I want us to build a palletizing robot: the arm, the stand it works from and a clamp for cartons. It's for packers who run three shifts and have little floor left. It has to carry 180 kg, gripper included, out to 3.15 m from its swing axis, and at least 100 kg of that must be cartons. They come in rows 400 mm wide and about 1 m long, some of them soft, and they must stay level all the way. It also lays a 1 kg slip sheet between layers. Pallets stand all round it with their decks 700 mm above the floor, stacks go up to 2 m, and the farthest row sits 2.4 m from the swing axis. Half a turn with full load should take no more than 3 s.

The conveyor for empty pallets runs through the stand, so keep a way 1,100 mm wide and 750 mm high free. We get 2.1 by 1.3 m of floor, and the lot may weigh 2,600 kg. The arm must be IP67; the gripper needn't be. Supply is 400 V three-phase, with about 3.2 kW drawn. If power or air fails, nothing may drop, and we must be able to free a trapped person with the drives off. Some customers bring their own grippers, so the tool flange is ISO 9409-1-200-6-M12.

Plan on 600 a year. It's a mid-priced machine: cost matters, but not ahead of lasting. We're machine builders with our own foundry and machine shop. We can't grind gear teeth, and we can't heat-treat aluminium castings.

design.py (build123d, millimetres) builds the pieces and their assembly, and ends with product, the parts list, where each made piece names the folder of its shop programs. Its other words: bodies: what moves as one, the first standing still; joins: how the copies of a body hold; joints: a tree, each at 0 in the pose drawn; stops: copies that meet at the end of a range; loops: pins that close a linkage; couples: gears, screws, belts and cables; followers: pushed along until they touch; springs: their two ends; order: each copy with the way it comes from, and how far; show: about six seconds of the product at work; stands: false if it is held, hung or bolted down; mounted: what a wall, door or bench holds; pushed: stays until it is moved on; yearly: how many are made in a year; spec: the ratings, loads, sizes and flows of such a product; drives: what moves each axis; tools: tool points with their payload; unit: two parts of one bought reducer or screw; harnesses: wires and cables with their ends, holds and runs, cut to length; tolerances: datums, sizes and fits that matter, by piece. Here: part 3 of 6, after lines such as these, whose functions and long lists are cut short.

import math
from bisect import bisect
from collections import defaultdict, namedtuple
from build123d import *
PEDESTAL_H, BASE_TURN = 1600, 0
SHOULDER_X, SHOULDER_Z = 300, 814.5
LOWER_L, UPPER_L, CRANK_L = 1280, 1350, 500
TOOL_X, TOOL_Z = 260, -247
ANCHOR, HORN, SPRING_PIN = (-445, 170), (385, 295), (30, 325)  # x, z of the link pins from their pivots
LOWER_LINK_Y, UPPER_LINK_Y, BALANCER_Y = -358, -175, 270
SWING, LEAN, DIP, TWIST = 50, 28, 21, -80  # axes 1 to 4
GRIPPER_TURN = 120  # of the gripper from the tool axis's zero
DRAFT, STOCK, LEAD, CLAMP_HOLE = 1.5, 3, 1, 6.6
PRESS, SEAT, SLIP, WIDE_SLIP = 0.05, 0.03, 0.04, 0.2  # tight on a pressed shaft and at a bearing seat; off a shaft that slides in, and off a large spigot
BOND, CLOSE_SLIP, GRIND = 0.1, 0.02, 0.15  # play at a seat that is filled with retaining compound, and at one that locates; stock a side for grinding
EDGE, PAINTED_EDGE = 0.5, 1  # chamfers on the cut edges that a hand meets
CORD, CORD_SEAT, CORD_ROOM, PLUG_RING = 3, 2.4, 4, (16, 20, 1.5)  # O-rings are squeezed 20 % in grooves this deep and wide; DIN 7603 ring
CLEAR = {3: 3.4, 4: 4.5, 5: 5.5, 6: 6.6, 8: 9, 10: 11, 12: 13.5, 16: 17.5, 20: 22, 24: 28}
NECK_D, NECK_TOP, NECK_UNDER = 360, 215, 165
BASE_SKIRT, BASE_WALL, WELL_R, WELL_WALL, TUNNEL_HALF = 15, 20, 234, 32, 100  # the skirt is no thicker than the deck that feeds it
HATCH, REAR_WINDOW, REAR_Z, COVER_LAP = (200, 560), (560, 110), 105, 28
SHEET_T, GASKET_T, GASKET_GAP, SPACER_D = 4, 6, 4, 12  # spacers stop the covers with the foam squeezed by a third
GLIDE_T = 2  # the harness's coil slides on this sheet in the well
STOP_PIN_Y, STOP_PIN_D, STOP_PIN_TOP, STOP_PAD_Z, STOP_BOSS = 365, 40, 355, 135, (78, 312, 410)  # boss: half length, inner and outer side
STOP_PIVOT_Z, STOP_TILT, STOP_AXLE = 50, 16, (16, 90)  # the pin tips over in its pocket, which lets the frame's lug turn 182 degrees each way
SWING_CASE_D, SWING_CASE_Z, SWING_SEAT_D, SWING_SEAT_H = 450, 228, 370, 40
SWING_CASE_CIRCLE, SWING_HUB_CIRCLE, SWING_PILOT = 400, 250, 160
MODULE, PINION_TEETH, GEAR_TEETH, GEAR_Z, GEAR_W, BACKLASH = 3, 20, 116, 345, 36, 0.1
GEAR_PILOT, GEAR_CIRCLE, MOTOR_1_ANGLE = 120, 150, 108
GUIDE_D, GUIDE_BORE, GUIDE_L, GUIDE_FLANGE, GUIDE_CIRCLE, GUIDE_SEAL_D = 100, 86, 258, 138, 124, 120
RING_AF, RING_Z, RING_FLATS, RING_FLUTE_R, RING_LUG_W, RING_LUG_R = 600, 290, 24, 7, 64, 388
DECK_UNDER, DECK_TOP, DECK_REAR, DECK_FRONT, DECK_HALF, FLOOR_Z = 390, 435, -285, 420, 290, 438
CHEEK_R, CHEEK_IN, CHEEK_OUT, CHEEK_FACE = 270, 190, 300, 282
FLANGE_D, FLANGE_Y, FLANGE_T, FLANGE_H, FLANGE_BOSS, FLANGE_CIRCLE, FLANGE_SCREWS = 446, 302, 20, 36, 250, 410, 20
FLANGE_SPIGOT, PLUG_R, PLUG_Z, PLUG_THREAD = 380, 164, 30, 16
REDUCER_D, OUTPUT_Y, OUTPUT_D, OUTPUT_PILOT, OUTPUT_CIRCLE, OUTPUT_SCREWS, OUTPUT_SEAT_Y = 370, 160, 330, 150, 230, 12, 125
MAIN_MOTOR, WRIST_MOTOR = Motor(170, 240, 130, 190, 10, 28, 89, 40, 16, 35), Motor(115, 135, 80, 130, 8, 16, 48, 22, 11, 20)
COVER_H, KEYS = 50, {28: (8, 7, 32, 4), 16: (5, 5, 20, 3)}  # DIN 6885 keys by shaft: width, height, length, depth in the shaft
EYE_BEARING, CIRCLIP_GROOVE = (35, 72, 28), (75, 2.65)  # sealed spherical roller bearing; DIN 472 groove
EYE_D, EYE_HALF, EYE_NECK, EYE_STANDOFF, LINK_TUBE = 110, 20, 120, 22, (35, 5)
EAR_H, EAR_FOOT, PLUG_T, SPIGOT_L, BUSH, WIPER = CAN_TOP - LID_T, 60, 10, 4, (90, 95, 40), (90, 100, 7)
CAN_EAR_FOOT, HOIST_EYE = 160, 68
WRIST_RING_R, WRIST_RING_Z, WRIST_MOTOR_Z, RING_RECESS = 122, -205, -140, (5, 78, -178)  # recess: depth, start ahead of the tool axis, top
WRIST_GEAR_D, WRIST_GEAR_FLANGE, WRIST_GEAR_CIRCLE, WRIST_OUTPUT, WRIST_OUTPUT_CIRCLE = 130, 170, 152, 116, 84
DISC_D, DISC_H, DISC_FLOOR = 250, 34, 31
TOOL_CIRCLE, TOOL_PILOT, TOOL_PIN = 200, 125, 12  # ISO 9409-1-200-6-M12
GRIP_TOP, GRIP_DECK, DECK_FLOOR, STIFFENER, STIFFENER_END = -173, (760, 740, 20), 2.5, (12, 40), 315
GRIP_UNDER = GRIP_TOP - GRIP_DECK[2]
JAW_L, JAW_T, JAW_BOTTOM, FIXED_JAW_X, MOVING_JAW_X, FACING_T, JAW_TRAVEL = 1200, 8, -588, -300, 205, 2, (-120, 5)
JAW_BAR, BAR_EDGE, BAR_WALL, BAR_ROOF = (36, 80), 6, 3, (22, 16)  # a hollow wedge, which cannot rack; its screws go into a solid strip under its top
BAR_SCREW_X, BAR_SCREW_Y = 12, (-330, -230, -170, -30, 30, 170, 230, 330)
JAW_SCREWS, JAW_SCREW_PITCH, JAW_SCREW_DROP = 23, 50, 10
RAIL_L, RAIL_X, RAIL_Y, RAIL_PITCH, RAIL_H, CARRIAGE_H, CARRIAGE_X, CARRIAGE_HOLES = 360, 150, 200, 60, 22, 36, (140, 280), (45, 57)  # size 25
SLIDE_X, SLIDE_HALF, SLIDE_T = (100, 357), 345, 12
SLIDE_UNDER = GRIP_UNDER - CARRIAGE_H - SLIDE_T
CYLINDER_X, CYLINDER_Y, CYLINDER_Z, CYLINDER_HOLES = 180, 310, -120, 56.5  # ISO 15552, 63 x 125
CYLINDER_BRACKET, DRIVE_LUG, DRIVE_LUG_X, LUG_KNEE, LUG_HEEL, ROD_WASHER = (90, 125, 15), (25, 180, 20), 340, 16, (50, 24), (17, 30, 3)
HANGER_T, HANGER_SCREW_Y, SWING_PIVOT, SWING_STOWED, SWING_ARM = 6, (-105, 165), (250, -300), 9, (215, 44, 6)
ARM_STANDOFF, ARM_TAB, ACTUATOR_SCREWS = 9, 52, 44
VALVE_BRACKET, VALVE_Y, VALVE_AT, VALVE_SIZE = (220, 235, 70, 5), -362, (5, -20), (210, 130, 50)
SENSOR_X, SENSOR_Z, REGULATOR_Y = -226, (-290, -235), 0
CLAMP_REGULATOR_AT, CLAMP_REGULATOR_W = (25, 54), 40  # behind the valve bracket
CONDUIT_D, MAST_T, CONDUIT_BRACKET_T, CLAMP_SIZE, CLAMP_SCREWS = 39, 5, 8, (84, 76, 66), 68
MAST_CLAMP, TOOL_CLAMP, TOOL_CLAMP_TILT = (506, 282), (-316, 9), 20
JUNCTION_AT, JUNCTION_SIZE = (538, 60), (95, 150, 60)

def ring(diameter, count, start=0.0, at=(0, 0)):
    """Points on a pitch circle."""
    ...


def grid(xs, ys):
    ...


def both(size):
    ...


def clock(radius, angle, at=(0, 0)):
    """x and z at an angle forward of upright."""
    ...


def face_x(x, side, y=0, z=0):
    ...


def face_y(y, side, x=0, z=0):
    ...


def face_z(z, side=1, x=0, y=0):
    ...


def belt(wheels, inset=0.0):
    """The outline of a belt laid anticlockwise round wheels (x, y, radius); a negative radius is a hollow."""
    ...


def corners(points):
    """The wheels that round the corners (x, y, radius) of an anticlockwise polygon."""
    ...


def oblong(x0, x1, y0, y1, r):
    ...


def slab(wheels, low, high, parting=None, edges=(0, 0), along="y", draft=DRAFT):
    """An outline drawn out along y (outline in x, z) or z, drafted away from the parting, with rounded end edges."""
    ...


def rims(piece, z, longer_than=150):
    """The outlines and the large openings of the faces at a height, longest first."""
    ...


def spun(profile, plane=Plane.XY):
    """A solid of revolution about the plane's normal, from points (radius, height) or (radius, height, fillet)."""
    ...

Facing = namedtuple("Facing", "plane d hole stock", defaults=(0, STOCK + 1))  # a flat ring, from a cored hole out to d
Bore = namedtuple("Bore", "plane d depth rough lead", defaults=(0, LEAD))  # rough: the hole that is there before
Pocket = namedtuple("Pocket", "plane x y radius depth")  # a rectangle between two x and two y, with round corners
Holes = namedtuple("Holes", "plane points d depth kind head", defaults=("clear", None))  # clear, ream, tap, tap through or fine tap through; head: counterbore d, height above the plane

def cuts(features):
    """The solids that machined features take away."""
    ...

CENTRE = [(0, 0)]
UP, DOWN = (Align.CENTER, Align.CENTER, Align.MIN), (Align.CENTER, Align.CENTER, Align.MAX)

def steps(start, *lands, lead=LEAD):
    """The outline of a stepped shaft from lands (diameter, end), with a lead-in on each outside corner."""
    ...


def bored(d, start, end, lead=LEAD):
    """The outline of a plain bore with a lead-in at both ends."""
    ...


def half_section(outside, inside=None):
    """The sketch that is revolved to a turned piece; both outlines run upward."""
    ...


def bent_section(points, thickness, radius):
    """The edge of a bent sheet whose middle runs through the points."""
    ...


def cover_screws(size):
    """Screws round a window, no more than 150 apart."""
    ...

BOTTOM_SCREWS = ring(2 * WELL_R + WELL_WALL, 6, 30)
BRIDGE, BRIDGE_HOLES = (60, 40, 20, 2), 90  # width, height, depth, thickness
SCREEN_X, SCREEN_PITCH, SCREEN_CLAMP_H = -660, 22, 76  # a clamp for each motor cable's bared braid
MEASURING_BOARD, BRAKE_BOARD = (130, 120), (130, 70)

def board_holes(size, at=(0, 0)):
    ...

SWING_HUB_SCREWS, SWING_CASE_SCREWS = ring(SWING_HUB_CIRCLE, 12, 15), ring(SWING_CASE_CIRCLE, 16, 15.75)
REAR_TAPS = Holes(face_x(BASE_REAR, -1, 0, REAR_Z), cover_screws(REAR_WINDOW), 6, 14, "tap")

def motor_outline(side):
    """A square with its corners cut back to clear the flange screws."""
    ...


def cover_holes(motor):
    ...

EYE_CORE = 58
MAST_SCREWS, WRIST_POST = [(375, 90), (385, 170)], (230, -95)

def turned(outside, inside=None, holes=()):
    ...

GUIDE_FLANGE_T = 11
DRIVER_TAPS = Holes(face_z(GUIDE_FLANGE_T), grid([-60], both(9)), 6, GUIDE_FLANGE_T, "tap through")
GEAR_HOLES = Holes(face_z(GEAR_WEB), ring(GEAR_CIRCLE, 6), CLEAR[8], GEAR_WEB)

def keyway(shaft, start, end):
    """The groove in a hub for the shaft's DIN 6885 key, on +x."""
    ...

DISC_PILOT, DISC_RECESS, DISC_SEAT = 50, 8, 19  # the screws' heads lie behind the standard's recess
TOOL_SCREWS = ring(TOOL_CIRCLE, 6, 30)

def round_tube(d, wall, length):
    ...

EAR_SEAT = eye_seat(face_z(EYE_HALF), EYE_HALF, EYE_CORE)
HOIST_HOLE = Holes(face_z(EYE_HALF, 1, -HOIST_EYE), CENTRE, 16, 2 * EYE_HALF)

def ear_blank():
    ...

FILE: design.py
def make_balancer_ear():
    with BuildPart() as ear:
        add(ear_blank())
        add(cuts(EAR_SEAT), mode=Mode.SUBTRACT)
    return ear.part


def can_ear_blank():
    """It spreads the pull over the lid, and ends in an eye for the hoist."""
    hub = (0, 0, EYE_D / 2 + 6)
    with BuildPart() as blank:
        with BuildSketch():
            add(Face(belt([(-HOIST_EYE, 0, 22), hub, *((EAR_H - 3, y, 3) for y in both(CAN_EAR_FOOT / 2 - 3)), hub])))
            Circle(EYE_CORE / 2, mode=Mode.SUBTRACT)
        extrude(amount=EYE_HALF, both=True)
    return blank.part


def make_can_ear():
    with BuildPart() as ear:
        add(can_ear_blank())
        add(cuts([*EAR_SEAT, HOIST_HOLE]), mode=Mode.SUBTRACT)
    return ear.part


# ---- Flat and bent sheet
def plate(wheels, thickness, holes=(), windows=(), machined=()):
    """A flat piece on z = 0: its outline, round holes (diameter, points), windows, and what is machined afterwards."""
    with BuildPart() as piece:
        with BuildSketch():
            add(Face(belt(wheels) if len(wheels) > 1 else Wire.make_circle(wheels[0][2])))
            for d, points in holes:
                with Locations(*points):
                    Circle(d / 2, mode=Mode.SUBTRACT)
            for window in windows:
                add(Face(belt(window)), mode=Mode.SUBTRACT)
        extrude(amount=thickness)
        if machined:
            add(cuts(machined), mode=Mode.SUBTRACT)
    return piece.part


def chamfered(blank):
    """A flat piece that is too long for the tumbler has its outline chamfered on both faces."""
    with BuildPart() as piece:
        add(blank)
        faces = piece.faces().sort_by(Axis.Z)
        chamfer(faces[0].outer_wire().edges() + faces[-1].outer_wire().edges(), EDGE)
    return piece.part


def panel(size, radius, lap=0, at=(0, 0)):
    x, y = (s / 2 + lap for s in size[:2])
    return oblong(at[0] - x, at[0] + x, at[1] - y, at[1] + y, radius)


def make_bottom_plate():
    return plate([(0, 0, WELL_R + WELL_WALL)], SHEET_T, [(CLEAR[6], BOTTOM_SCREWS), (8, CENTRE)])  # the hole drains the cable well


def make_glide_sheet():
    return plate([(0, 0, WELL_R - 3)], GLIDE_T, [(16, CENTRE)])


def hatch_cover_blank():
    return plate(panel(HATCH, 12, COVER_LAP), SHEET_T, [(CLEAR[6], cover_screws(HATCH))])


def make_hatch_cover():
    return chamfered(hatch_cover_blank())


def make_hatch_gasket():
    return plate(panel(HATCH, 12, COVER_LAP), GASKET_T, [(SPACER_D, cover_screws(HATCH))], [panel(HATCH, 25, 2)])


POWER_CUTOUT, POWER_TAPS = (112, 35), Holes(face_z(SHEET_T), grid(both(65), both(16)), 4, SHEET_T, "tap through")  # heavy-duty housing, size 24B
DATA_SOCKET_Y, BUS_SOCKET_Y, AIR_SOCKET_Y, RELEASE_BUTTON_Y = 230, 105, -105, (-160, -190, -220, -250)


def connector_plate_blank():
    holes = [(CLEAR[6], cover_screws(REAR_WINDOW)), (16.3, grid((DATA_SOCKET_Y, BUS_SOCKET_Y, AIR_SOCKET_Y, *RELEASE_BUTTON_Y), [0]))]
    return plate(panel(REAR_WINDOW, 12, COVER_LAP), SHEET_T, holes, [panel(POWER_CUTOUT, 2)], [POWER_TAPS])


def make_connector_plate():
    return chamfered(connector_plate_blank())


def make_rear_gasket():
    return plate(panel(REAR_WINDOW, 12, COVER_LAP), GASKET_T, [(SPACER_D, cover_screws(REAR_WINDOW))], [panel(REAR_WINDOW, 20, 2)])


PINION_WASHER_T = 3


def make_pinion_washer():
    return plate([(0, 0, 20)], PINION_WASHER_T, [(CLEAR[8], CENTRE)])


def clamp_screws(at, tilt=0):
    return ring(CLAMP_SCREWS, 2, tilt, at)


JUNCTION_SCREWS, VALVE_SCREWS = grid([0], both(55)), grid(both(85), both(45))


def moved(points, at):
    return [(x + at[0], y + at[1]) for x, y in points]


def mast_blank():
    outline = corners([(355, -20, 10), (554, -20, 10), (554, 320, 8), (458, 320, 8), (355, 190, 20)])
    return plate(outline, MAST_T, [(CLEAR[8], MAST_SCREWS), (CLEAR[6], clamp_screws(MAST_CLAMP) + moved(JUNCTION_SCREWS, JUNCTION_AT))])


def make_mast():
    return chamfered(mast_blank())


CONDUIT_BRACKET_SCREWS = clamp_screws(TOOL_CLAMP, TOOL_CLAMP_TILT) + moved(VALVE_SCREWS[:2], VALVE_AT)

def conduit_bracket_blank():
    outline = corners([(-320, -92, 20), (-62, -92, 6), (-62, 42, 6), (-98, 42, 6), (-98, -48, 12), (-252, -48, 12), (-285, 45, 6), (-366, 15, 6)])
    return plate(outline, CONDUIT_BRACKET_T, [(CLEAR[6], CONDUIT_BRACKET_SCREWS)])


def make_conduit_bracket():
    return chamfered(conduit_bracket_blank())


GRIP_MIDDLE = GRIP_TOP - GRIP_DECK[2] / 2
SENSOR_PLATE_T, SENSOR_SCREWS, SENSOR_PLATE_SCREWS = 4, grid([0], both(12)), grid(both(12), [0])


def make_sensor_plate():
    return plate(oblong(-22, 22, -320, -147, 4), SENSOR_PLATE_T, [(CLEAR[6], moved(SENSOR_PLATE_SCREWS, (0, GRIP_MIDDLE))), (CLEAR[4], [p for z in SENSOR_Z for p in moved(SENSOR_SCREWS, (0, z))])])


HANGER_RISE = GRIP_MIDDLE - SWING_PIVOT[1]
HANGER_SCREWS = grid(HANGER_SCREW_Y, [HANGER_RISE])


def make_hanger():
    near, far = HANGER_SCREWS
    window = corners([(2, 30, 14), (far[0] - 48, HANGER_RISE - 14, 6), (near[0] + 32, HANGER_RISE - 14, 6)])
    return plate([(0, 0, 34), (*far, 12), (*near, 12)], HANGER_T, [(CLEAR[8], HANGER_SCREWS), (CLEAR[6], ring(ACTUATOR_SCREWS, 2)), (20.5, CENTRE)], [window])


JAW_SCREW_Y = [JAW_SCREW_PITCH * (k - (JAW_SCREWS - 1) / 2) for k in range(JAW_SCREWS)]


def jaw_plate(top):
    return plate(oblong(*both(JAW_L / 2), JAW_BOTTOM, top, 8), JAW_T, [(CLEAR[6], grid(JAW_SCREW_Y, [top - JAW_SCREW_DROP]))])


def make_fixed_jaw():
    return jaw_plate(GRIP_UNDER)


def make_moving_jaw():
    return jaw_plate(SLIDE_UNDER)


def make_jaw_facing():
    return plate(oblong(*both(JAW_L / 2), JAW_BOTTOM, SLIDE_UNDER - 45, 8), FACING_T)


Strip = namedtuple("Strip", "points width thickness radius holes")  # its middle line in x, z, and the inside radius of its bends


def bent(strip):
    with BuildPart() as piece:
        extrude(Plane.XZ * bent_section(strip.points, strip.thickness, strip.radius), strip.width / 2, both=True)
        add(cuts(strip.holes), mode=Mode.SUBTRACT)
    return piece.part


def bridge_strip():
    width, height, depth, t = BRIDGE
    half = [(BRIDGE_HOLES / 2 + 12, t / 2), (width / 2, t / 2), (width / 2, height - t / 2)]
    return Strip([(-x, z) for x, z in half] + half[::-1], depth, t, t, [Holes(face_z(t), grid(both(BRIDGE_HOLES / 2), [0]), CLEAR[6], t)])


DRIVER, DRIVER_Z, DRIVER_TIE = (36, 3, 127), 108, (-110, -9)  # width, thickness and reach; its foot's height in the base's well, and where the harness is tied under it


def driver_strip():
    """It hangs in the guide tube and takes the harness round with the frame, so that nothing twists in the tube."""
    width, t, reach = DRIVER
    top, leg, foot = GUIDE_FLANGE_T + t / 2, 6 - GUIDE_BORE / 2, DRIVER_Z - DECK_TOP
    holes = [Holes(face_z(top + t / 2), DRIVER_TAPS.points, CLEAR[6], t), Holes(face_z(foot + t / 2, 1, *DRIVER_TIE), [(22, 0)], 10, t)]
    return Strip([(-GUIDE_FLANGE / 2, top), (leg, top), (leg, foot), (-reach, foot)], width, t, t, holes)


def make_harness_driver():
    return bent(driver_strip())


GUARD, GUARD_Y = (110, 16, 172, 2), -222  # span, height, width and thickness of the guard over the release buttons
GUARD_SCREWS = [(y, z) for y, z in REAR_TAPS.points if abs(y - GUARD_Y) < GUARD[2] / 2]


def guard_strip():
    span, height, width, t = GUARD
    half = [(REAR_WINDOW[1] / 2 + COVER_LAP, t / 2), (span / 2, t / 2), (span / 2, height - t / 2)]
    holes = [Holes(face_z(t), [(z, GUARD_Y - y) for y, z in GUARD_SCREWS], CLEAR[6], t), Holes(face_z(height), [(0, GUARD_Y - y) for y in RELEASE_BUTTON_Y], 24, t)]
    return Strip([(-x, z) for x, z in half] + half[::-1], width, t, t, holes)


def make_button_guard():
    return bent(guard_strip())


VALVE_FOOT_SCREWS, CLAMP_REGULATOR_SCREWS = grid([50], both(80)), grid(both(12), [0])


def valve_strip():
    width, height, foot, t = VALVE_BRACKET
    return Strip([(t / 2, height), (t / 2, t / 2), (foot, t / 2)], width, t, 8,
                 [Holes(face_z(t), VALVE_FOOT_SCREWS, CLEAR[8], t), Holes(face_x(t, 1, 0, VALVE_AT[1] - GRIP_TOP), VALVE_SCREWS, CLEAR[6], t),
                  Holes(face_x(t, 1, VALVE_AT[0] - CLAMP_REGULATOR_AT[0], CLAMP_REGULATOR_AT[1] - GRIP_TOP), CLAMP_REGULATOR_SCREWS, CLEAR[6], t),
                  Holes(face_x(t, 1, 0, VALVE_AT[1] - GRIP_TOP - 5), CENTRE, 110, t)])  # lightens it behind the valves


ARM_SQUARE = 10


def arm_strip():
    length, width, t = SWING_ARM
    return Strip([(-width / 2, t / 2), (length - t / 2, t / 2), (length - t / 2, -ARM_TAB)], width, t, 10, [Holes(face_x(length, 1, 0, -ARM_TAB / 2 - 2), CENTRE, 12.5, t)])


def make_harness_bridge():
    return bent(bridge_strip())


def make_valve_bracket():
    return bent(valve_strip())


def make_suction_arm():
    with BuildPart() as arm:
        add(bent(arm_strip()))
        Box(ARM_SQUARE + 0.2, ARM_SQUARE + 0.2, SWING_ARM[2], align=UP, mode=Mode.SUBTRACT)
    return arm.part


# ---- Plates and blocks
def block(size, features, at=(0, 0, 0)):
    """A sawn bar on z = 0, with its holes."""
    with BuildPart() as piece:
        with Locations(at):
            Box(*size, align=UP)
        add(cuts(features), mode=Mode.SUBTRACT)
    return piece.part


BAR_TAPS = Holes(face_z(0), grid([BAR_SCREW_X], BAR_SCREW_Y), 10, BAR_ROOF[1], "tap through")
JAW_TAPS = Holes(face_x(0, -1, 0, -JAW_SCREW_DROP), grid(JAW_SCREW_Y, [0]), 6, 14, "tap")
FIXED_BAR_X, MOVING_BAR_X = FIXED_JAW_X - JAW_T, MOVING_JAW_X + JAW_T


def bar_section():
    """The jaw lies against x = 0 and the top is y = 0; the heel behind the screws takes the clamp's moment."""
    (width, height), (strip, roof) = JAW_BAR, BAR_ROOF
    slope = (width - BAR_EDGE) / (height - BAR_EDGE)
    back = width - BAR_WALL * math.hypot(1, slope)
    outline = [(0, 0, 1), (0, -height, 1), (BAR_EDGE, -height, 1), (width, -BAR_EDGE, 1), (width, 0, 1)]
    room = [(BAR_WALL, -roof, 3), (BAR_WALL, -BAR_EDGE - (back - BAR_WALL) / slope, 2), (back, -BAR_EDGE, 3), (strip, -BAR_EDGE, 3), (strip, -roof, 3)]
    return Face(belt(corners(outline)), [belt(corners(room))])


def make_jaw_bar():
    with BuildPart() as bar:
        extrude(Plane.XZ * bar_section(), JAW_L / 2, both=True)
        add(cuts([BAR_TAPS, JAW_TAPS]), mode=Mode.SUBTRACT)
    return bar.part


BRACKET_FOOT, LUG_FOOT, LUG_SOLE = (-17, 0, 17), (-38, 8), SLIDE_UNDER + SLIDE_T - CYLINDER_Z
BRACKET_BORES = [Bore(face_z(CYLINDER_BRACKET[2]), 45, CYLINDER_BRACKET[2]), Holes(face_z(CYLINDER_BRACKET[2]), grid(*[both(CYLINDER_HOLES / 2)] * 2), CLEAR[8], CYLINDER_BRACKET[2])]
BRACKET_TAPS = Holes(face_y(GRIP_TOP - CYLINDER_Z, -1, 0, CYLINDER_BRACKET[2] / 2), grid(BRACKET_FOOT, [0]), 8, 17, "tap")
LUG_HOLES = [Holes(face_x(DRIVE_LUG[2], 1, 0, DRIVE_LUG[0] / 2), CENTRE, 17, DRIVE_LUG[2]),
             *(Holes(face_y(LUG_SOLE, -1, x, DRIVE_LUG[0] / 2), CENTRE, 10, LUG_HEEL[1], kind) for x, kind in zip(LUG_FOOT, ("tap through", "tap")))]


def make_cylinder_bracket():
    return block(CYLINDER_BRACKET, [*BRACKET_BORES, BRACKET_TAPS], (0, GRIP_TOP - CYLINDER_Z + CYLINDER_BRACKET[1] / 2, 0))


def drive_lug_blank():
    """Seen from the side, with the cylinder's rod along x; the heel keeps it from tipping."""
    (width, height, thickness), heel = DRIVE_LUG, LUG_SOLE + LUG_HEEL[1]
    return plate(corners([(-LUG_HEEL[0], LUG_SOLE, 2), (thickness, LUG_SOLE, 2), (thickness, LUG_SOLE + height, 3), (0, LUG_SOLE + height, 3), (0, -24, 20), (-LUG_KNEE, heel, 10), (-LUG_HEEL[0], heel, 3)]), width)


def make_drive_lug():
    with BuildPart() as lug:
        add(drive_lug_blank())
        add(cuts(LUG_HOLES), mode=Mode.SUBTRACT)
    return lug.part


RAIL_SCREWS = grid([RAIL_PITCH * (k - 2.5) for k in range(6)], [0])
CARRIAGE_SCREWS = grid(*(both(s / 2) for s in CARRIAGE_HOLES))
CARRIAGES = grid(CARRIAGE_X, both(RAIL_Y))
SLIDE_CARRIAGE_HOLES = [p for at in CARRIAGES for p in moved(CARRIAGE_SCREWS, at)]
SLIDE_LUG_HOLES = grid([DRIVE_LUG_X + x for x in LUG_FOOT], both(CYLINDER_Y))
SLIDE_BAR_HOLES = grid([MOVING_BAR_X + BAR_SCREW_X], BAR_SCREW_Y)
DECK_BRACKET_HOLES = grid([CYLINDER_X + CYLINDER_BRACKET[2] / 2], [y + dy for y in both(CYLINDER_Y) for dy in BRACKET_FOOT])
STIFFENER_SCREWS = grid((-285, -245, -205, -130, -60), [0])  # beside those of the rail, which go into it too
RAIL_HOLES, STIFFENER_HOLES = (Holes(face_z(0, -1), [p for y in both(RAIL_Y) for p in moved(row, (x, y))], CLEAR[6], GRIP_DECK[2]) for row, x in ((RAIL_SCREWS, RAIL_X), (STIFFENER_SCREWS, 0)))
STIFFENER_TAPS = Holes(face_z(0, -1), STIFFENER_SCREWS + moved(RAIL_SCREWS, (RAIL_X, 0)), 6, 17, "tap")
VALVE_TAPS = Holes(face_z(GRIP_DECK[2]), [(VALVE_AT[0] + y, VALVE_Y + x) for x, y in VALVE_FOOT_SCREWS], 8, GRIP_DECK[2], "tap through")
HANGER_TAPS = [Holes(face_x(side * GRIP_DECK[0] / 2, side, 0, GRIP_DECK[2] / 2), [(end * (SWING_PIVOT[0] - y), 0) for end in (-1, 1) for y in HANGER_SCREW_Y], 8, 20, "tap") for side in (-1, 1)]
REGULATOR_TAPS = Holes(face_x(-GRIP_DECK[0] / 2, -1, REGULATOR_Y, GRIP_DECK[2] / 2), grid(both(42), [0]), 6, 14, "tap")
SENSOR_TAPS = Holes(face_y(-GRIP_DECK[1] / 2, -1, SENSOR_X, GRIP_DECK[2] / 2), SENSOR_PLATE_SCREWS, 6, 14, "tap")
HOSE_BRIDGE_TAPS = [Holes(Plane((x, y, GRIP_DECK[2]), way, (0, 0, 1)), grid(both(BRIDGE_HOLES / 2), [0]), 6, GRIP_DECK[2], "tap through") for x, y, way in ((-346, -130, (0, 1, 0)), (280, 0, (1, 0, 0)))]
DECK_HOLES = [Holes(face_z(GRIP_DECK[2]), grid([FIXED_BAR_X - BAR_SCREW_X], BAR_SCREW_Y), CLEAR[10], GRIP_DECK[2]), Holes(face_z(GRIP_DECK[2]), DECK_BRACKET_HOLES, CLEAR[8], GRIP_DECK[2]),
              RAIL_HOLES, STIFFENER_HOLES, *HOSE_BRIDGE_TAPS, VALVE_TAPS, *HANGER_TAPS, REGULATOR_TAPS, SENSOR_TAPS, Holes(face_z(GRIP_DECK[2]), ring(TOOL_CIRCLE, 1), TOOL_PIN, GRIP_DECK[2], "ream")]
DECK_PILOT = Bore(face_z(GRIP_DECK[2]), TOOL_PILOT, GRIP_DECK[2] + 0.5, TOOL_PILOT - 2 * STOCK)
DECK_BAYS = [((-309, -120), (7, 192)), ((120, 352), (7, 192)), ((-104, -8), (120, 192)), ((8, 104), (120, 192)),
             ((-376, -346), (208, 342)), ((-309, -84), (208, 348)), ((-66, 76), (208, 362)), ((94, 177), (208, 362)), ((198, 370), (208, 283)), ((198, 350), (335, 365))]  # x and y, on each side
DECK_POCKETS = [Pocket(face_z(GRIP_DECK[2]), x, sorted(side * v for v in y), 12, GRIP_DECK[2] - DECK_FLOOR) for side in (-1, 1) for x, y in DECK_BAYS]


def deck_blank():
    slots = [oblong(DRIVE_LUG_X + JAW_TRAVEL[0] - LUG_KNEE - 1, DRIVE_LUG_X + DRIVE_LUG[2] + JAW_TRAVEL[1] + 3, y - DRIVE_LUG[0] / 2 - 4, y + DRIVE_LUG[0] / 2 + 4, 4) for y in both(CYLINDER_Y)]
    return plate(panel(GRIP_DECK, 4), GRIP_DECK[2], [(DECK_PILOT.rough, CENTRE), (CLEAR[12], TOOL_SCREWS)], slots, DECK_HOLES)


def deck_pocketed():
    with BuildPart() as deck:
        add(deck_blank())
        add(cuts([DECK_PILOT, *DECK_POCKETS]), mode=Mode.SUBTRACT)
    return deck.part


def deck_rims(deck, z):
    """The outline, the slots and the pockets; the round pilot has its lead-in."""
    return [rim for rim in rims(deck, z) if len(rim.edges()) > 2]


def make_gripper_deck():
    with BuildPart() as deck:
        add(deck_pocketed())
        chamfer([edge for z in (0, GRIP_DECK[2]) for rim in deck_rims(deck.part, z) for edge in rim.edges()], EDGE)
    return deck.part


def make_deck_stiffener():
    start = -GRIP_DECK[0] / 2
    return block((STIFFENER_END - start, *STIFFENER), [STIFFENER_TAPS], ((start + STIFFENER_END) / 2, 0, 0))


def slide_plate_blank():
    rear, front, spine = SLIDE_X[0], SLIDE_X[1] + 6, (MOVING_BAR_X - 5, MOVING_BAR_X + JAW_BAR[0])
    half = [(spine[1], RAIL_Y - 42, 20), (front - 45, RAIL_Y - 42, 8), (front, CYLINDER_Y - 20, 8), (front, SLIDE_HALF, 8), (spine[0], SLIDE_HALF, 8),
            (spine[0], RAIL_Y + 42, 20), (rear, RAIL_Y + 42, 8), (rear, RAIL_Y - 42, 8), (spine[0], RAIL_Y - 42, 20)]
    outline = corners(half + [(x, -y, r) for x, y, r in reversed(half)])
    return plate(outline, SLIDE_T, [(CLEAR[8], SLIDE_CARRIAGE_HOLES), (CLEAR[10], SLIDE_LUG_HOLES + SLIDE_BAR_HOLES)])


def make_slide_plate():
    return chamfered(slide_plate_blank())


# ---- Circuit boards
BOARD_T, BOARD_POST, CELL_X = 1.6, 15, 47


def make_measuring_board():
    return plate(panel(MEASURING_BOARD, 3), BOARD_T, [(4.3, board_holes(MEASURING_BOARD)), (2.6, [(CELL_X + 6 * side, 23.25 * side) for side in (-1, 1)])])


def make_brake_board():
    return plate(panel(BRAKE_BOARD, 3), BOARD_T, [(4.3, board_holes(BRAKE_BOARD))])


# ---- Bought fasteners, seals and bearings
HEADS = {4: (7, 3), 5: (8.5, 4), 6: (10, 5), 8: (13, 6), 10: (16, 8), 12: (18, 10), 16: (24, 14), 24: (36, 19)}  # ISO 4762: head, key
NUTS, NYLON_NUTS = {12: (18, 10.8)}, {8: (13, 6.8, 9.2), 20: (30, 18, 24)}  # ISO 4032 and ISO 7040: across flats, height, height with the insert
CABLE_CLAMP_H, BOARD_STANDOFF = 48, (4, BOARD_POST, 8, 7)  # standoff: thread, length, stud, across flats


def hexagon(across, low, high):
    return Solid.extrude(Face(Wire.make_polygon([(x, y, low) for x, y in ring(across / math.cos(math.pi / 6), 6)])), (0, 0, high - low))


def cap_screw(d, length):
    head, key = HEADS[d]
    with BuildPart() as screw:
        revolve(half_section([(0.4 * d, -length), (d / 2, 0.1 * d - length), (d / 2, 0), (head / 2, 0), (head / 2, 0.9 * d), (head / 2 - 0.1 * d, d)]), Axis.Z)
        add(hexagon(key, d / 2, d), mode=Mode.SUBTRACT)
    return screw.part


def set_screw(d, length):
    """ISO 4026."""
    with BuildPart() as screw:
        revolve(half_section([(0.4 * d, -length), (d / 2, 0.1 * d - length), (d / 2, 0)]), Axis.Z)
        add(hexagon(d / 2, -0.7 * d, 0), mode=Mode.SUBTRACT)
    return screw.part


def button_screw(length):
    """ISO 7380, M6."""
    with BuildPart() as screw:
        revolve(half_section([(2.4, -length), (3, 0.6 - length), (3, 0), (5.25, 0), (5.25, 0.5), (4.4, 2), (2.6, 3.3)]), Axis.Z)
        add(hexagon(4, 1.2, 3.3), mode=Mode.SUBTRACT)
    return screw.part


def hex_nut(d, across, height):
    with BuildPart() as nut:
        add(hexagon(across, 0, height))
        Hole(d / 2)
    return nut.part


def nylon_nut(d, across, height, whole):
    with BuildPart() as nut:
        add(hexagon(across, 0, height))
        Cylinder(0.47 * across, whole, align=UP)
        Hole(d / 2)
    return nut.part


def sleeve(bore, outside, length):
    return round_tube(outside, (outside - bore) / 2, length)


def lock_nut(size):
    d, _, outside, width = size
    with BuildPart() as nut:
        revolve(half_section([(outside / 2 - 2, 0), (outside / 2, 1), (outside / 2, width - 1), (outside / 2 - 1, width)], [(d / 2, 0), (d / 2, width)]), Axis.Z)
        with PolarLocations(outside / 2, 4):
            Box(width * 0.5, width * 0.6, width, align=UP, mode=Mode.SUBTRACT)
    return nut.part


def standoff(d, length, stud, across):
    with BuildPart() as post:
        add(hexagon(across, 0, length))
        Cylinder(d / 2, stud, align=DOWN)
        with Locations((0, 0, length)):
            Hole(d / 2, stud)
    return post.part


def cable_clamp(stud):
    """On its stand-off, which ends in a stud or a tapped hole; the bore runs along x."""
    with BuildPart() as clamp:
        add(hexagon(10 if stud else 13, 0, CABLE_CLAMP_H))
        Cylinder(3, 10, align=DOWN if stud else UP, mode=Mode.ADD if stud else Mode.SUBTRACT)
        with Locations(face_x(0, 1, 0, CABLE_CLAMP_H)):
            Cylinder(14, 16)
            Hole(9.7)
    return clamp.part


def braid_clamp(bore):
    """On its stand-off; the bore runs along x."""
    with BuildPart() as clamp:
        add(hexagon(10, 0, SCREEN_CLAMP_H))
        Cylinder(3, 10, align=DOWN)
        with Locations(face_x(0, 1, 0, SCREEN_CLAMP_H)):
            Cylinder(8, 14)
            Hole(bore / 2)
    return clamp.part


def parallel_key(shaft, less=0.0):
    """Along z, from its underside on x = 0."""
    width, height, length, _ = KEYS[shaft]
    with BuildPart() as key:
        with BuildSketch(Plane.YZ):
            SlotOverall(length, width - less, rotation=90)
        extrude(amount=height)
    return key.part


def o_ring(bore):
    with BuildPart() as seal:
        Torus((bore + CORD) / 2, CORD / 2)
    return seal.part


def face_groove(bore, z, side):
    """The outline of an O-ring's groove in a face that looks up (1) or down (-1), as an outside runs."""
    first, second = ((bore + CORD + way * side * CORD_ROOM) / 2 for way in (1, -1))
    return [(first, z), (first, z - side * CORD_SEAT), (second, z - side * CORD_SEAT), (second, z)]


def shaft_seal(bore, outside, width):
    """Its open side is on z = 0."""
    a, b = bore / 2, outside / 2
    return turned([(b - 2, 0), (b + 0.1, 0), (b + 0.1, width)], [(b - 2, width - 2), (a + 3, width - 2), (a + 3, 1), (a + 1, 1), (a - 0.2, 2.5), (a + 1, width)])


def make_rod_wiper():
    """Its lip is on z = 0."""
    a, b, width = WIPER[0] / 2, WIPER[1] / 2, WIPER[2]
    return turned([(b + 0.1, 0), (b + 0.1, width)], [(a + 1, 0), (a - 0.2, 1), (a + 1.5, width)])


def bore_circlip():
    groove = CIRCLIP_GROOVE[0] / 2
    with BuildPart() as clip:
        with BuildSketch():
            Circle(groove)
            with Locations((0, -1.2)):
                Circle(groove - 5, mode=Mode.SUBTRACT)
            with Locations(*grid(both(8), [6 - groove])):
                Circle(4)
                Circle(1.5, mode=Mode.SUBTRACT)
            Rectangle(9.6, 2 * groove, align=(Align.CENTER, Align.MAX), mode=Mode.SUBTRACT)
        extrude(amount=2.5)
    return clip.part


def taper_cup(size):
    slope = math.tan(math.radians(size.angle))
    return turned(steps(0, (size.outer, size.cup_w)), [(0.04 + (z - size.apex) * slope, z) for z in (0, size.cup_w)])


def taper_cone(size):
    half = math.radians(size.angle - size.lean)
    long, front = 0.68 * size.cone_w, size.width - size.cone_w
    (r0, low), (r1, high) = (((z - size.apex) * math.tan(math.radians(size.lean) - half) + 0.3, z) for z in (size.width - 0.87 * size.cone_w, size.width - 0.19 * size.cone_w))
    with BuildPart() as cone:
        revolve(half_section([(r0, front), (r0, low - 0.5), (r1, high + 0.5), (r1 + 3, high + 2), (r1 + 3, size.width)], bored(size.bore, front, size.width)), Axis.Z)
        with Locations(*[Rot(0, 0, 360 * k / size.count) * Pos(0, 0, size.apex) * Rot(0, size.lean, 0) * Pos(0, 0, size.reach) for k in range(size.count)]):
            Cone((size.reach - long / 2) * math.tan(half), (size.reach + long / 2) * math.tan(half), long)
    return cone.part


def raceway(radius, half, rise):
    return [(radius, -half), (radius, -half / 2), (radius + rise, -half / 4), (radius + rise, half / 4), (radius, half / 2), (radius, half)]


def inner_ring(size, split, rise):
    """With its rolling elements, about z = 0."""
    return turned(raceway(split / 2, size[2] / 2, rise), bored(size[0], *both(size[2] / 2)))


def outer_ring(size, split, rise):
    return turned(steps(-size[2] / 2, (size[1], size[2] / 2)), raceway(split / 2 + 0.05, size[2] / 2, rise))


def buffer(d, height, stud):
    return turned([(stud / 2, -1.5 * stud), (stud / 2, 0), (d / 2, 0), (d / 2, height - 4), (d / 2 - 4, height)])


def make_breather():
    with BuildPart() as plug:
        revolve(half_section(steps(-10, (PLUG_THREAD, 0), (20, 10), lead=0.5)), Axis.Z)
        add(hexagon(21, 0, 6))
    return plug.part


def make_oil_plug():
    with BuildPart() as plug:
        revolve(half_section(steps(-12, (PLUG_THREAD, 0), (21, 3), lead=0.5)), Axis.Z)
        add(hexagon(8, -4.5, 3), mode=Mode.SUBTRACT)
    return plug.part


def make_drain_coupling():
    with BuildPart() as coupling:
        revolve(half_section(steps(-12, (PLUG_THREAD, 0), (20, 14), (30, 52))), Axis.Z)
        add(hexagon(22, 0, 10))
    return coupling.part


def with_taps(body, holes):
    """A bought body less its tapped holes."""
    with BuildPart() as unit:
        add(body)
        add(cuts([h._replace(kind="clear") for h in holes]), mode=Mode.SUBTRACT)
    return unit.part


# ---- Servo motors: the flange lies on z = 0, the shaft points down and the sockets to +x
SOCKET_H, SEAM = 14, 1.5
MotorSocket = namedtuple("MotorSocket", "plug d y back")
MOTOR_SOCKETS = {"power": MotorSocket("M23 6", 26, 0, 30), "brake": MotorSocket("M12 4", 14, -14, 62), "resolver": MotorSocket("M12 8", 14, 14, 62)}
MotorInside = namedtuple("MotorInside", "room rotor front stator_end rear")


def motor_inside(motor):
    return MotorInside(motor.side - 20, round(motor.side * 0.53), motor.flange + 4, round(motor.length * 0.7), motor.length - 18)


def cover_taps(motor):
    return Holes(face_z(motor.length), cover_holes(motor).points, 5, 12, "tap")


def servo_housing(motor):
    inside, groove = motor_inside(motor), motor.spigot / 2 - 2.5
    with BuildPart() as housing:
        with BuildSketch():
            RectangleRounded(motor.side, motor.side, motor.side / 10)
            with Locations(*ring(motor.circle, 4, 45)):
                Circle(CLEAR[motor.screw] / 2, mode=Mode.SUBTRACT)
        extrude(amount=motor.flange)
        add(slab(motor_outline(motor.side - 4), motor.flange, motor.length, along="z"))
        for low, high in ((motor.flange, 2 * motor.flange), (2 * motor.flange + SEAM, inside.rear + 8), (inside.rear + 8 + SEAM, motor.length)):  # end shields and stator frame
            add(slab(motor_outline(motor.side - 1), low, high, along="z"))
        add([slab([(x, y, motor.side / 10)], motor.flange, motor.length, along="z") for x, y in ring(motor.circle + 1, 4, 45)], mode=Mode.SUBTRACT)  # flutes over the flange screws
        revolve(half_section(steps(-10, (motor.spigot - CLOSE_SLIP, -7), (2 * groove, -3), (motor.spigot - CLOSE_SLIP, 0), lead=0)), Axis.Z)
        for socket in MOTOR_SOCKETS.values():
            with Locations(face_x(motor.side / 2 + SOCKET_H, 1, socket.y, motor.length - socket.back)):
                Cylinder(socket.d / 2, SOCKET_H + 2, align=DOWN)
                Hole(socket.d / 2 - 2, 1)
        revolve(half_section(steps(-10, (motor.journal + 1, 0), (2 * motor.journal + 2, inside.front), (inside.room, inside.rear), (motor.journal + 20, motor.length), lead=0)), Axis.Z, mode=Mode.SUBTRACT)
    return with_taps(housing.part, [cover_taps(motor)])


def servo_stator(motor):
    inside = motor_inside(motor)
    low, high, head = inside.front + 2, inside.stator_end, motor.length / 12
    return turned(steps(low, (inside.room - 12, low + head), (inside.room, high - head), (inside.room - 12, high), lead=3), bored(inside.rotor + 2, low, high, 4))


def key_seat(motor):
    """Where the key lies on the shaft."""
    _, _, length, sunk = KEYS[motor.shaft]
    return Pos(motor.shaft / 2 - sunk, 0, length / 2 + 3 - motor.shaft_l)


def shaft_tap(motor):
    return Holes(face_z(-motor.shaft_l, -1), CENTRE, 8 if motor.shaft > 20 else 5, 19, "tap")


def servo_rotor(motor):
    inside, head = motor_inside(motor), motor.length / 12
    with BuildPart() as rotor:
        revolve(half_section(steps(-motor.shaft_l, (motor.shaft, -motor.shoulder), (motor.journal, inside.front), (motor.journal + 8, inside.front + 2 + head),
                                   (inside.rotor, inside.stator_end - head), (motor.journal, motor.length), (12, motor.length + 24))), Axis.Z)
        add(key_seat(motor) * parallel_key(motor.shaft, SEAT), mode=Mode.SUBTRACT)
    return with_taps(rotor.part, [shaft_tap(motor)])


def servo_front_bearing(motor):
    return sleeve(motor.journal + 0.06, 2 * motor.journal + 2, motor_inside(motor).front - 0.1)


def servo_rear_bearing(motor):
    low, high = motor_inside(motor).rear, motor.length - 0.5
    return turned(steps(low, (motor.journal + 20, high)), bored(motor.journal + 0.06, low, high))


def servo_brake(motor):
    inside = motor_inside(motor)
    low = inside.stator_end + 3
    return turned(steps(low, (inside.room - 10, low + 4), (inside.room - 30, low + 9), (inside.room - 10, inside.rear)), bored(motor.journal + 1, low, inside.rear))


def servo_resolver(motor):
    return turned(steps(motor.length, (motor.journal + 30, motor.length + 5), (motor.journal + 17, motor.length + 27)), bored(13, motor.length, motor.length + 27))


# ---- Cycloidal reducers
SWING_TOP = RING_Z + SWING_SEAT_H
SWING_CASE_HOLES = Holes(face_z(RING_Z - 40, -1), SWING_CASE_SCREWS, CLEAR[12], 40, head=(20, RING_Z - 40 - SWING_CASE_Z))
SWING_CARRIER_TAPS = Holes(face_z(NECK_TOP, -1), SWING_HUB_SCREWS, 16, 26, "tap")
SWING_DRAIN = Holes(Plane((*ring(432, 1, 175.5)[0], 244), z_dir=(*ring(2, 1, 175.5)[0], 0)), CENTRE, PLUG_THREAD, 14, "fine tap through")
SWING_CASE_O_RING, SWING_HUB_O_RING, CASE_O_RING, WRIST_O_RING = 373, 177, 386, 133  # bores
SWING_INPUT_TAPS = Holes(face_z(GEAR_Z), GEAR_HOLES.points, 8, 12, "tap")


def waisted(d, low, high, play=0.0):
    """The line between a reducer's carrier and its case: two main bearings with the pin ring between them."""
    third = (high - low) / 3
    return [(r + play, z) for r, z in ((d / 2, low), (d / 2, low + third - 5), (d / 2 - 5, low + third), (d / 2 - 5, high - third), (d / 2, high - third + 5), (d / 2, high))]


def swing_carrier():
    foot = steps(NECK_TOP - 9, (SWING_PILOT - SLIP, NECK_TOP), (NECK_D - 20, SWING_CASE_Z - 1))
    outside = [*foot[:3], *face_groove(SWING_HUB_O_RING, NECK_TOP, -1), *foot[3:], (OUTPUT_D / 2, SWING_CASE_Z - 1), *waisted(OUTPUT_D, SWING_CASE_Z, SWING_TOP)[1:]]
    return with_taps(turned(outside, [(53, NECK_TOP - 9), (53, SWING_CASE_Z - 0.1), (65.05, SWING_CASE_Z - 0.1), *waisted(130, SWING_CASE_Z, SWING_TOP, 0.05)[1:]]), [SWING_CARRIER_TAPS])


def swing_case():
    outside = [(SWING_CASE_D / 2 - 10, SWING_CASE_Z), (SWING_CASE_D / 2, RING_Z - 20), (SWING_CASE_D / 2, RING_Z), *face_groove(SWING_CASE_O_RING, RING_Z, 1),
               *steps(RING_Z - 1, (SWING_SEAT_D - SLIP, SWING_TOP))[1:]]
    drain = [Facing(SWING_DRAIN.plane, 24, 0, 10), SWING_DRAIN._replace(d=10, depth=53, kind="clear")]
    return with_taps(turned(outside, waisted(OUTPUT_D, SWING_CASE_Z, SWING_TOP, 0.05), [SWING_CASE_HOLES, *drain]), [SWING_DRAIN])


def swing_input():
    outside = waisted(130, SWING_CASE_Z, SWING_TOP)[:-1] + [(65, SWING_TOP + 1)] + steps(SWING_TOP + 1, (GEAR_CIRCLE + 20, GEAR_Z), (GEAR_PILOT - SLIP, GEAR_Z + 10))
    return with_taps(turned(outside, bored(GUIDE_D + 4, SWING_CASE_Z, GEAR_Z + 10)), [SWING_INPUT_TAPS])


CARRIER_END, SHOULDER_INPUT_D, WRIST_INPUT_D = FLANGE_Y - 10, 60, 36
OUTPUT_HOLES = Holes(face_z(CARRIER_END - 22), ring(OUTPUT_CIRCLE, OUTPUT_SCREWS, 15), CLEAR[16], CARRIER_END - 22 - OUTPUT_Y, head=(26, 22))  # flange sealant under the heads and on the output face keeps the oil in


def shoulder_case():
    outside = steps(OUTPUT_Y + 12, (REDUCER_D - WIDE_SLIP, CHEEK_FACE), (FLANGE_D, FLANGE_Y)) + face_groove(CASE_O_RING, FLANGE_Y, 1)
    inside = waisted(OUTPUT_D, OUTPUT_Y + 12, CARRIER_END, 0.05) + [(FLANGE_SPIGOT / 2, CARRIER_END), (FLANGE_SPIGOT / 2, FLANGE_Y)]
    return turned(outside, inside, [Holes(face_z(FLANGE_Y), ring(FLANGE_CIRCLE, FLANGE_SCREWS, 9), CLEAR[12], FLANGE_Y - CHEEK_FACE)])


def input_outline(motor, d, play=0.0):
    """An input gear with the collar that its bearings hold, from the motor's flange."""
    end = -motor.shaft_l - 12
    return [(d / 2 + 4 + play, end - play), (d / 2 + 4 + play, end + 8 + play), (d / 2 + play, end + 8 + play), (d / 2 + play, -motor.shoulder)]


def input_gear(motor, d):
    floor = -motor.shaft_l - 2
    with BuildPart() as gear:
        revolve(half_section(input_outline(motor, d), [(0, floor - 10), (0, floor), (motor.shaft / 2, floor), (motor.shaft / 2, -motor.shoulder)]), Axis.Z)
        add(keyway(motor.shaft, floor, -motor.shoulder), mode=Mode.SUBTRACT)
    return gear.part


def input_pocket(motor, d, flange, bottom, top):
    pocket = [(r, z + flange) for r, z in input_outline(motor, d, 0.05)]
    return [(0, bottom), (0, pocket[0][1]), *pocket[:-1], (pocket[-1][0], top)]


def shoulder_carrier():
    outside = steps(OUTPUT_Y - 10, (OUTPUT_PILOT - SLIP, OUTPUT_Y), (OUTPUT_D, CARRIER_END))[:-2] + waisted(OUTPUT_D, OUTPUT_Y + 12, CARRIER_END)[1:]
    return turned(outside, input_pocket(MAIN_MOTOR, SHOULDER_INPUT_D, FLANGE_Y + FLANGE_H, OUTPUT_Y - 10, CARRIER_END), [OUTPUT_HOLES])


WRIST_OUTPUT_Z, WRIST_GEAR_TOP = TOOL_Z + DISC_FLOOR, -168
WRIST_OUTPUT_TAPS = Holes(face_z(WRIST_OUTPUT_Z, -1), ring(WRIST_OUTPUT_CIRCLE, 8), 10, 21, "tap")
WRIST_CASE_HOLES = Holes(face_z(WRIST_RING_Z, -1), ring(WRIST_GEAR_CIRCLE, 8, 22.5), CLEAR[8], 15)


def wrist_case():
    outside = steps(WRIST_RING_Z, (WRIST_GEAR_FLANGE, WRIST_RING_Z + 15), (WRIST_GEAR_D - SLIP, WRIST_GEAR_TOP))
    return turned([*outside[:4], *face_groove(WRIST_O_RING, WRIST_RING_Z + 15, 1), *outside[4:]], waisted(WRIST_OUTPUT, WRIST_RING_Z, WRIST_GEAR_TOP, 0.05), [WRIST_CASE_HOLES])


def wrist_carrier():
    outside = steps(WRIST_OUTPUT_Z - 6, (DISC_PILOT - SLIP, WRIST_OUTPUT_Z), (WRIST_OUTPUT, WRIST_GEAR_TOP))[:-2] + waisted(WRIST_OUTPUT, WRIST_RING_Z, WRIST_GEAR_TOP)[1:]
    return with_taps(turned(outside, input_pocket(WRIST_MOTOR, WRIST_INPUT_D, WRIST_MOTOR_Z, WRIST_OUTPUT_Z - 6, WRIST_GEAR_TOP)), [WRIST_OUTPUT_TAPS])


# ---- Sockets, boxes and clamps: the panel's face is z = 0
SOCKET_REAR, PANEL_THREAD = 22, 16


def make_power_socket():
    with BuildPart() as socket:
        add(plate(panel((140, 45), 4), 4, [(CLEAR[4], POWER_TAPS.points)]))
        add(slab(panel((120, 43), 4), 4, 28, along="z"))
        add(slab(panel(POWER_CUTOUT, 2, -1), -SOCKET_REAR, 0, along="z"))
        add(slab(panel(POWER_CUTOUT, 2), 14, 28, along="z"), mode=Mode.SUBTRACT)
    return socket.part


def panel_socket(nose, mouth, through=False):
    with BuildPart() as socket:
        revolve(half_section(steps(-SOCKET_REAR, (PANEL_THREAD - 2, -12), (PANEL_THREAD, 0), (nose, 18), lead=0.5)), Axis.Z)
        add(hexagon(19, 0, 5))
        with Locations((0, 0, 18)):
            Hole(mouth / 2, 10)
            if through:
                Hole(3)
    return socket.part


BUTTON_TABS, BUTTON_DEPTH = (-4, 0, 4), 33

def make_release_button():
    with BuildPart() as body:
        revolve(half_section(steps(-26, (PANEL_THREAD - 2, -15), (PANEL_THREAD, 0), (18, 2), (12, 2.3), lead=0)), Axis.Z)
        with Locations(*[(x, 0, -BUTTON_DEPTH) for x in BUTTON_TABS]):
            Box(0.5, 2.8, BUTTON_DEPTH - 26, align=UP)
    return body.part


CLAMP_TAPS = Holes(face_z(0, -1), clamp_screws((0, 0)), 6, 14, "tap")
JUNCTION_TAPS = Holes(face_z(0, -1), JUNCTION_SCREWS, 6, 14, "tap")
TERMINAL_TAPS = Holes(face_z(0, -1), VALVE_SCREWS, 6, 14, "tap")
SENSOR_BACK_TAPS = Holes(face_z(0, -1), SENSOR_SCREWS, 4, 10, "tap")
SENSOR_SIZE, VALVES, VALVE_PITCH, HOOD_DEPTH = (22, 44, 30), 6, 26, 66


def make_conduit_clamp():
    """Its bore runs along y."""
    width, length, height = CLAMP_SIZE
    with BuildPart() as clamp:
        add(slab(oblong(*both(width / 2), 0, height, 3), *both(length / 2 - 20)))
        for side in (-1, 1):
            add(spun([(0, 0), (31, 0), (31, length / 2 - 10), (32.5, length / 2 - 10), (32.5, length / 2), (0, length / 2)], face_y(0, side, 0, height / 2)))
        add(slab([(0, height / 2, CONDUIT_D / 2)], *both(length)), mode=Mode.SUBTRACT)
    return with_taps(clamp.part, [CLAMP_TAPS])


def make_junction_box():
    with BuildPart() as box:
        add(slab(panel(JUNCTION_SIZE, 8), 0, JUNCTION_SIZE[2] - 12, along="z"))
        add(slab(panel(JUNCTION_SIZE, 9, 1), JUNCTION_SIZE[2] - 12, JUNCTION_SIZE[2], edges=(0, 4), along="z"))
        with Locations(face_z(JUNCTION_SIZE[2])), GridLocations(JUNCTION_SIZE[0] - 20, JUNCTION_SIZE[1] - 20, 2, 2):
            Hole(4, 4)
    return with_taps(box.part, [JUNCTION_TAPS])


def valve_x(k):
    return VALVE_SIZE[0] / 2 - VALVE_PITCH * (VALVES - k - 0.4)


def make_valve_terminal():
    width, height, depth = VALVE_SIZE
    with BuildPart() as terminal:
        Box(width, height, depth - 25, align=UP)
        with Locations((21 - width / 2, 0)):
            Box(42, height - 4, depth, align=UP)  # fieldbus node
        with Locations((0, height / 2 - 1)):
            Box(width, 2, HOOD_DEPTH, align=UP)  # hood
        with Locations(face_y(height / 2 - 2, -1, 0, HOOD_DEPTH - 8)), GridLocations(45, 0, 5, 1):
            Cylinder(4, 3, align=UP)
        with Locations(*[(valve_x(k), 0) for k in range(VALVES)]):
            Box(VALVE_PITCH - 2, height - 4, depth - 8, align=UP)
            with GridLocations(0, 50, 1, 2):
                Cylinder(7, depth, align=UP)
        with Locations(*[(valve_x(k), 0, depth) for k in (4, 5)]):  # the clamp's hand vents, sunk in collars
            Cylinder(8, 12, align=DOWN)
            Hole(5, 4)
    return with_taps(terminal.part, [TERMINAL_TAPS])


def make_carton_sensor():
    return with_taps(slab(panel(SENSOR_SIZE, 3), 0, SENSOR_SIZE[2], edges=(0, 2), along="z"), [SENSOR_BACK_TAPS])


REGULATOR_W, REGULATOR_OUT = 54, 24


def regulator():
    """With its ports to both sides; the bowl and its drain hang toward +y, which is down on the deck's edge."""
    with BuildPart() as unit:
        add(plate(panel((100, 20), 3), 4, [(CLEAR[6], REGULATOR_TAPS.points)]))
        add(slab(panel((REGULATOR_W, 56), 5), 0, 2 * REGULATOR_OUT, along="z"))
        add(spun([(0, -125), (7, -125), (7, -110), (22, -105, 10), (22, 40), (18, 44), (18, 80, 4), (0, 80)], face_y(0, -1, 0, REGULATOR_OUT)))
        Cylinder(20, 2 * REGULATOR_OUT + 8, align=UP)  # gauge
    return unit.part


CLAMP_REGULATOR_TAPS, G_EIGHTH = Holes(face_z(0, -1), CLAMP_REGULATOR_SCREWS, 6, 14, "tap"), (9.73, 0.907)  # G1/8: diameter, pitch
PRESSURE_SWITCH, CYLINDER_SWITCH, SWITCH_FOOT, SWITCH_SLOT = (30, 30, 32), (7, 5, 30), (3, 6.3), 4.4
SWITCH_TAP = Holes(face_x(CYLINDER_SWITCH[0], 1, 0, 10), CENTRE, 3, CYLINDER_SWITCH[0], "tap through")


def make_clamp_regulator():
    """Its ports lie along x and its knob hangs toward -y; the pressure switch goes into the gauge port"""
    side = CLAMP_REGULATOR_W
    with BuildPart() as unit:
        add(slab(panel((side, side), 3), 0, side, along="z"))
        add(spun([(0, 0), (17, 0), (17, 32), (14, 34), (14, 40), (15, 41), (15, 66, 3), (0, 66)], face_y(0, -1, 0, side / 2)))
        with Locations((0, 0, side)):
            Hole(G_EIGHTH[0] / 2, 9)
    return with_taps(unit.part, [CLAMP_REGULATOR_TAPS])


def make_pressure_switch():
    with BuildPart() as switch:
        add(slab(panel(PRESSURE_SWITCH, 3), 5, PRESSURE_SWITCH[2], edges=(0, 2), along="z"))
        add(hexagon(14, 0, 5))
        Cylinder(G_EIGHTH[0] / 2, 7, align=DOWN)
    return switch.part


def tee_bar(length, play=0.0):
    """The cylinder's sensor slot; its floor is x = 0."""
    with BuildPart() as bar:
        for height, width in (CYLINDER_SWITCH[:2], SWITCH_FOOT):
            Box(height, width + play, length, align=(Align.MIN, Align.CENTER, Align.CENTER))
    return bar.part


def make_cylinder_switch():
    """Its set screw bears on the slot's floor and jacks it against the lips."""
    return with_taps(tee_bar(CYLINDER_SWITCH[2]), [SWITCH_TAP])


# ---- Guides, cylinders and suction arms of the gripper
RAIL_W, RAIL_SEAT, CARRIAGE_SIZE = 23, 13, (84, 70)
CARRIAGE_TAPS = Holes(face_z(CARRIAGE_H), CARRIAGE_SCREWS, 8, 10, "tap")


def rail_section(play=0.0):
    half = [(RAIL_W / 2, 0), (RAIL_W / 2, 8), (RAIL_W / 2 - 3, 11), (RAIL_W / 2 - 3, 14), (RAIL_W / 2, 17), (RAIL_W / 2, RAIL_H + play)]
    return Face(Wire.make_polygon([(0, y + play, z) for y, z in half] + [(0, -y - play, z) for y, z in reversed(half)]))


def make_guide_rail():
    with BuildPart() as rail:
        extrude(rail_section(), RAIL_L / 2, both=True)
        add(cuts([Holes(face_z(RAIL_SEAT), RAIL_SCREWS, 7, RAIL_SEAT, head=(11, RAIL_H - RAIL_SEAT))]), mode=Mode.SUBTRACT)
    return rail.part


def make_guide_carriage():
    with BuildPart() as carriage:
        with Locations((0, 0, CARRIAGE_H)):
            Box(CARRIAGE_SIZE[0] - 26, CARRIAGE_SIZE[1], 14, align=DOWN)
        with Locations((0, 0, CARRIAGE_H - 1)):
            Box(CARRIAGE_SIZE[0], 48, CARRIAGE_H - 6, align=DOWN)
        extrude(rail_section(0.04), CARRIAGE_SIZE[0], both=True, mode=Mode.SUBTRACT)
    return with_taps(carriage.part, [CARRIAGE_TAPS])


CYLINDER_SIDE, CYLINDER_L, CYLINDER_CAP, ROD_SHOULDER, STROKE = 75, 246, 40, 37, JAW_TRAVEL[1] - JAW_TRAVEL[0]
CYLINDER_TAPS = Holes(face_z(0), BRACKET_BORES[1].points, 8, 16, "tap")
SWITCH_AT = (CYLINDER_SIDE - 3) / 2 - SWITCH_SLOT, 16
SWITCH_Z = -CYLINDER_CAP - 20, -CYLINDER_CAP - 20 - STROKE  # beside the piston with the jaw open, and shut on nothing


def cylinder_body():
    with BuildPart() as body:
        add(slab(panel((CYLINDER_SIDE - 3,) * 2, 14), -CYLINDER_L, 0, along="z"))
        for z in (-CYLINDER_CAP, -CYLINDER_L):
            add(slab(panel((CYLINDER_SIDE,) * 2, 6), z, z + CYLINDER_CAP, along="z"))
        Cylinder((45 - 0.1) / 2, 27, align=UP)
        add(Pos(*SWITCH_AT, -CYLINDER_CAP - CYLINDER_L / 2) * tee_bar(CYLINDER_L, 0.1), mode=Mode.SUBTRACT)
        revolve(half_section(steps(-CYLINDER_CAP - 41 - STROKE, (63, -CYLINDER_CAP), (20.06, 27), lead=0)), Axis.Z, mode=Mode.SUBTRACT)
    return with_taps(body.part, [CYLINDER_TAPS])


def cylinder_rod():
    """Drawn in."""
    return turned(steps(-CYLINDER_CAP - 41 - STROKE, (62.9, -CYLINDER_CAP - STROKE), (20, ROD_SHOULDER), (16, ROD_SHOULDER + 32), lead=0.5))


ACTUATOR_D, ACTUATOR_L, ARM_SEAT, ARM_STUD = 64, 52, HANGER_T + ARM_STANDOFF, 17
ACTUATOR_TAPS = Holes(face_z(0), ring(ACTUATOR_SCREWS, 2), 6, 12, "tap")


def actuator_body():
    inside = [(0, -ACTUATOR_L), (0, -40.1), (16, -40.1), (16, -13.9), (8.03, -13.9), (8.03, 6)]
    return with_taps(turned(steps(-ACTUATOR_L, (ACTUATOR_D, 0), (20, 6)), inside), [ACTUATOR_TAPS])


def actuator_shaft():
    with BuildPart() as shaft:
        revolve(half_section(steps(-40, (31, -14), (16, ARM_SEAT), (8, ARM_SEAT + ARM_STUD), lead=0.5)), Axis.Z)
        with Locations((0, 0, ARM_SEAT)):
            Box(ARM_SQUARE, ARM_SQUARE, SWING_ARM[2] - 0.5, align=UP)
    return shaft.part


STEM_L, STEM_BACK = 54, 32


def make_cup_stem():
    with BuildPart() as stem:
        revolve(half_section(steps(-STEM_BACK, (10, -18), (12, 5), (10, STEM_L - 14), (15, STEM_L), lead=0.5), [(2, -STEM_BACK), (2, STEM_L - 9), (G_EIGHTH[0] / 2, STEM_L - 9), (G_EIGHTH[0] / 2, STEM_L)]), Axis.Z)
        add(hexagon(17, 0, 5).cut(Solid.make_cylinder(2, 5)))
    return stem.part


def make_suction_cup():
    outside = [(20, -36), (20, -35), (10, -28), (18.4, -21), (18.4, -19), (8, -12), (8, 0), (G_EIGHTH[0] / 2, 0), (G_EIGHTH[0] / 2, 7.5)]
    return turned(outside, [(18, -36), (7, -28), (15.5, -20), (2, -12), (2, 7.5)])


# ---- Where the links stand
BASE = Pos(0, 0, PEDESTAL_H) * Rot(0, 0, BASE_TURN)
FRAME = BASE * Rot(0, 0, SWING)
STOP = BASE * Pos(0, STOP_PIN_Y, STOP_PIVOT_Z) * Rot(0, -STOP_TILT, 0)
AT_SHOULDER = FRAME * Pos(SHOULDER_X, 0, SHOULDER_Z)
LOWER, CRANK = AT_SHOULDER * Rot(0, LEAN, 0), AT_SHOULDER * Rot(0, DIP, 0)
ELBOW = LOWER * Pos(0, 0, LOWER_L) * Rot(0, -LEAN, 0)
UPPER = ELBOW * Rot(0, DIP, 0)
WRIST = UPPER * Pos(UPPER_L, 0, 0) * Rot(0, -DIP, 0)
TOOL = WRIST * Pos(TOOL_X, 0, TOOL_Z) * Rot(0, 0, TWIST + GRIPPER_TURN)
ROD = CRANK * Pos(-CRANK_L, 0, 0) * Rot(0, LEAN - DIP, 0)
LOWER_LINK = AT_SHOULDER * Pos(ANCHOR[0], LOWER_LINK_Y, ANCHOR[1]) * Rot(0, LEAN, 0)
UPPER_LINK = ELBOW * Pos(HORN[0], UPPER_LINK_Y, HORN[1]) * Rot(0, DIP + 90, 0)
BALANCER_SPAN = clock(LOWER_L, LEAN, (-SPRING_PIN[0], -SPRING_PIN[1]))
BALANCER, BALANCER_L = ELBOW * Pos(0, BALANCER_Y, 0) * Rot(0, math.degrees(math.atan2(*BALANCER_SPAN)), 0), math.hypot(*BALANCER_SPAN)
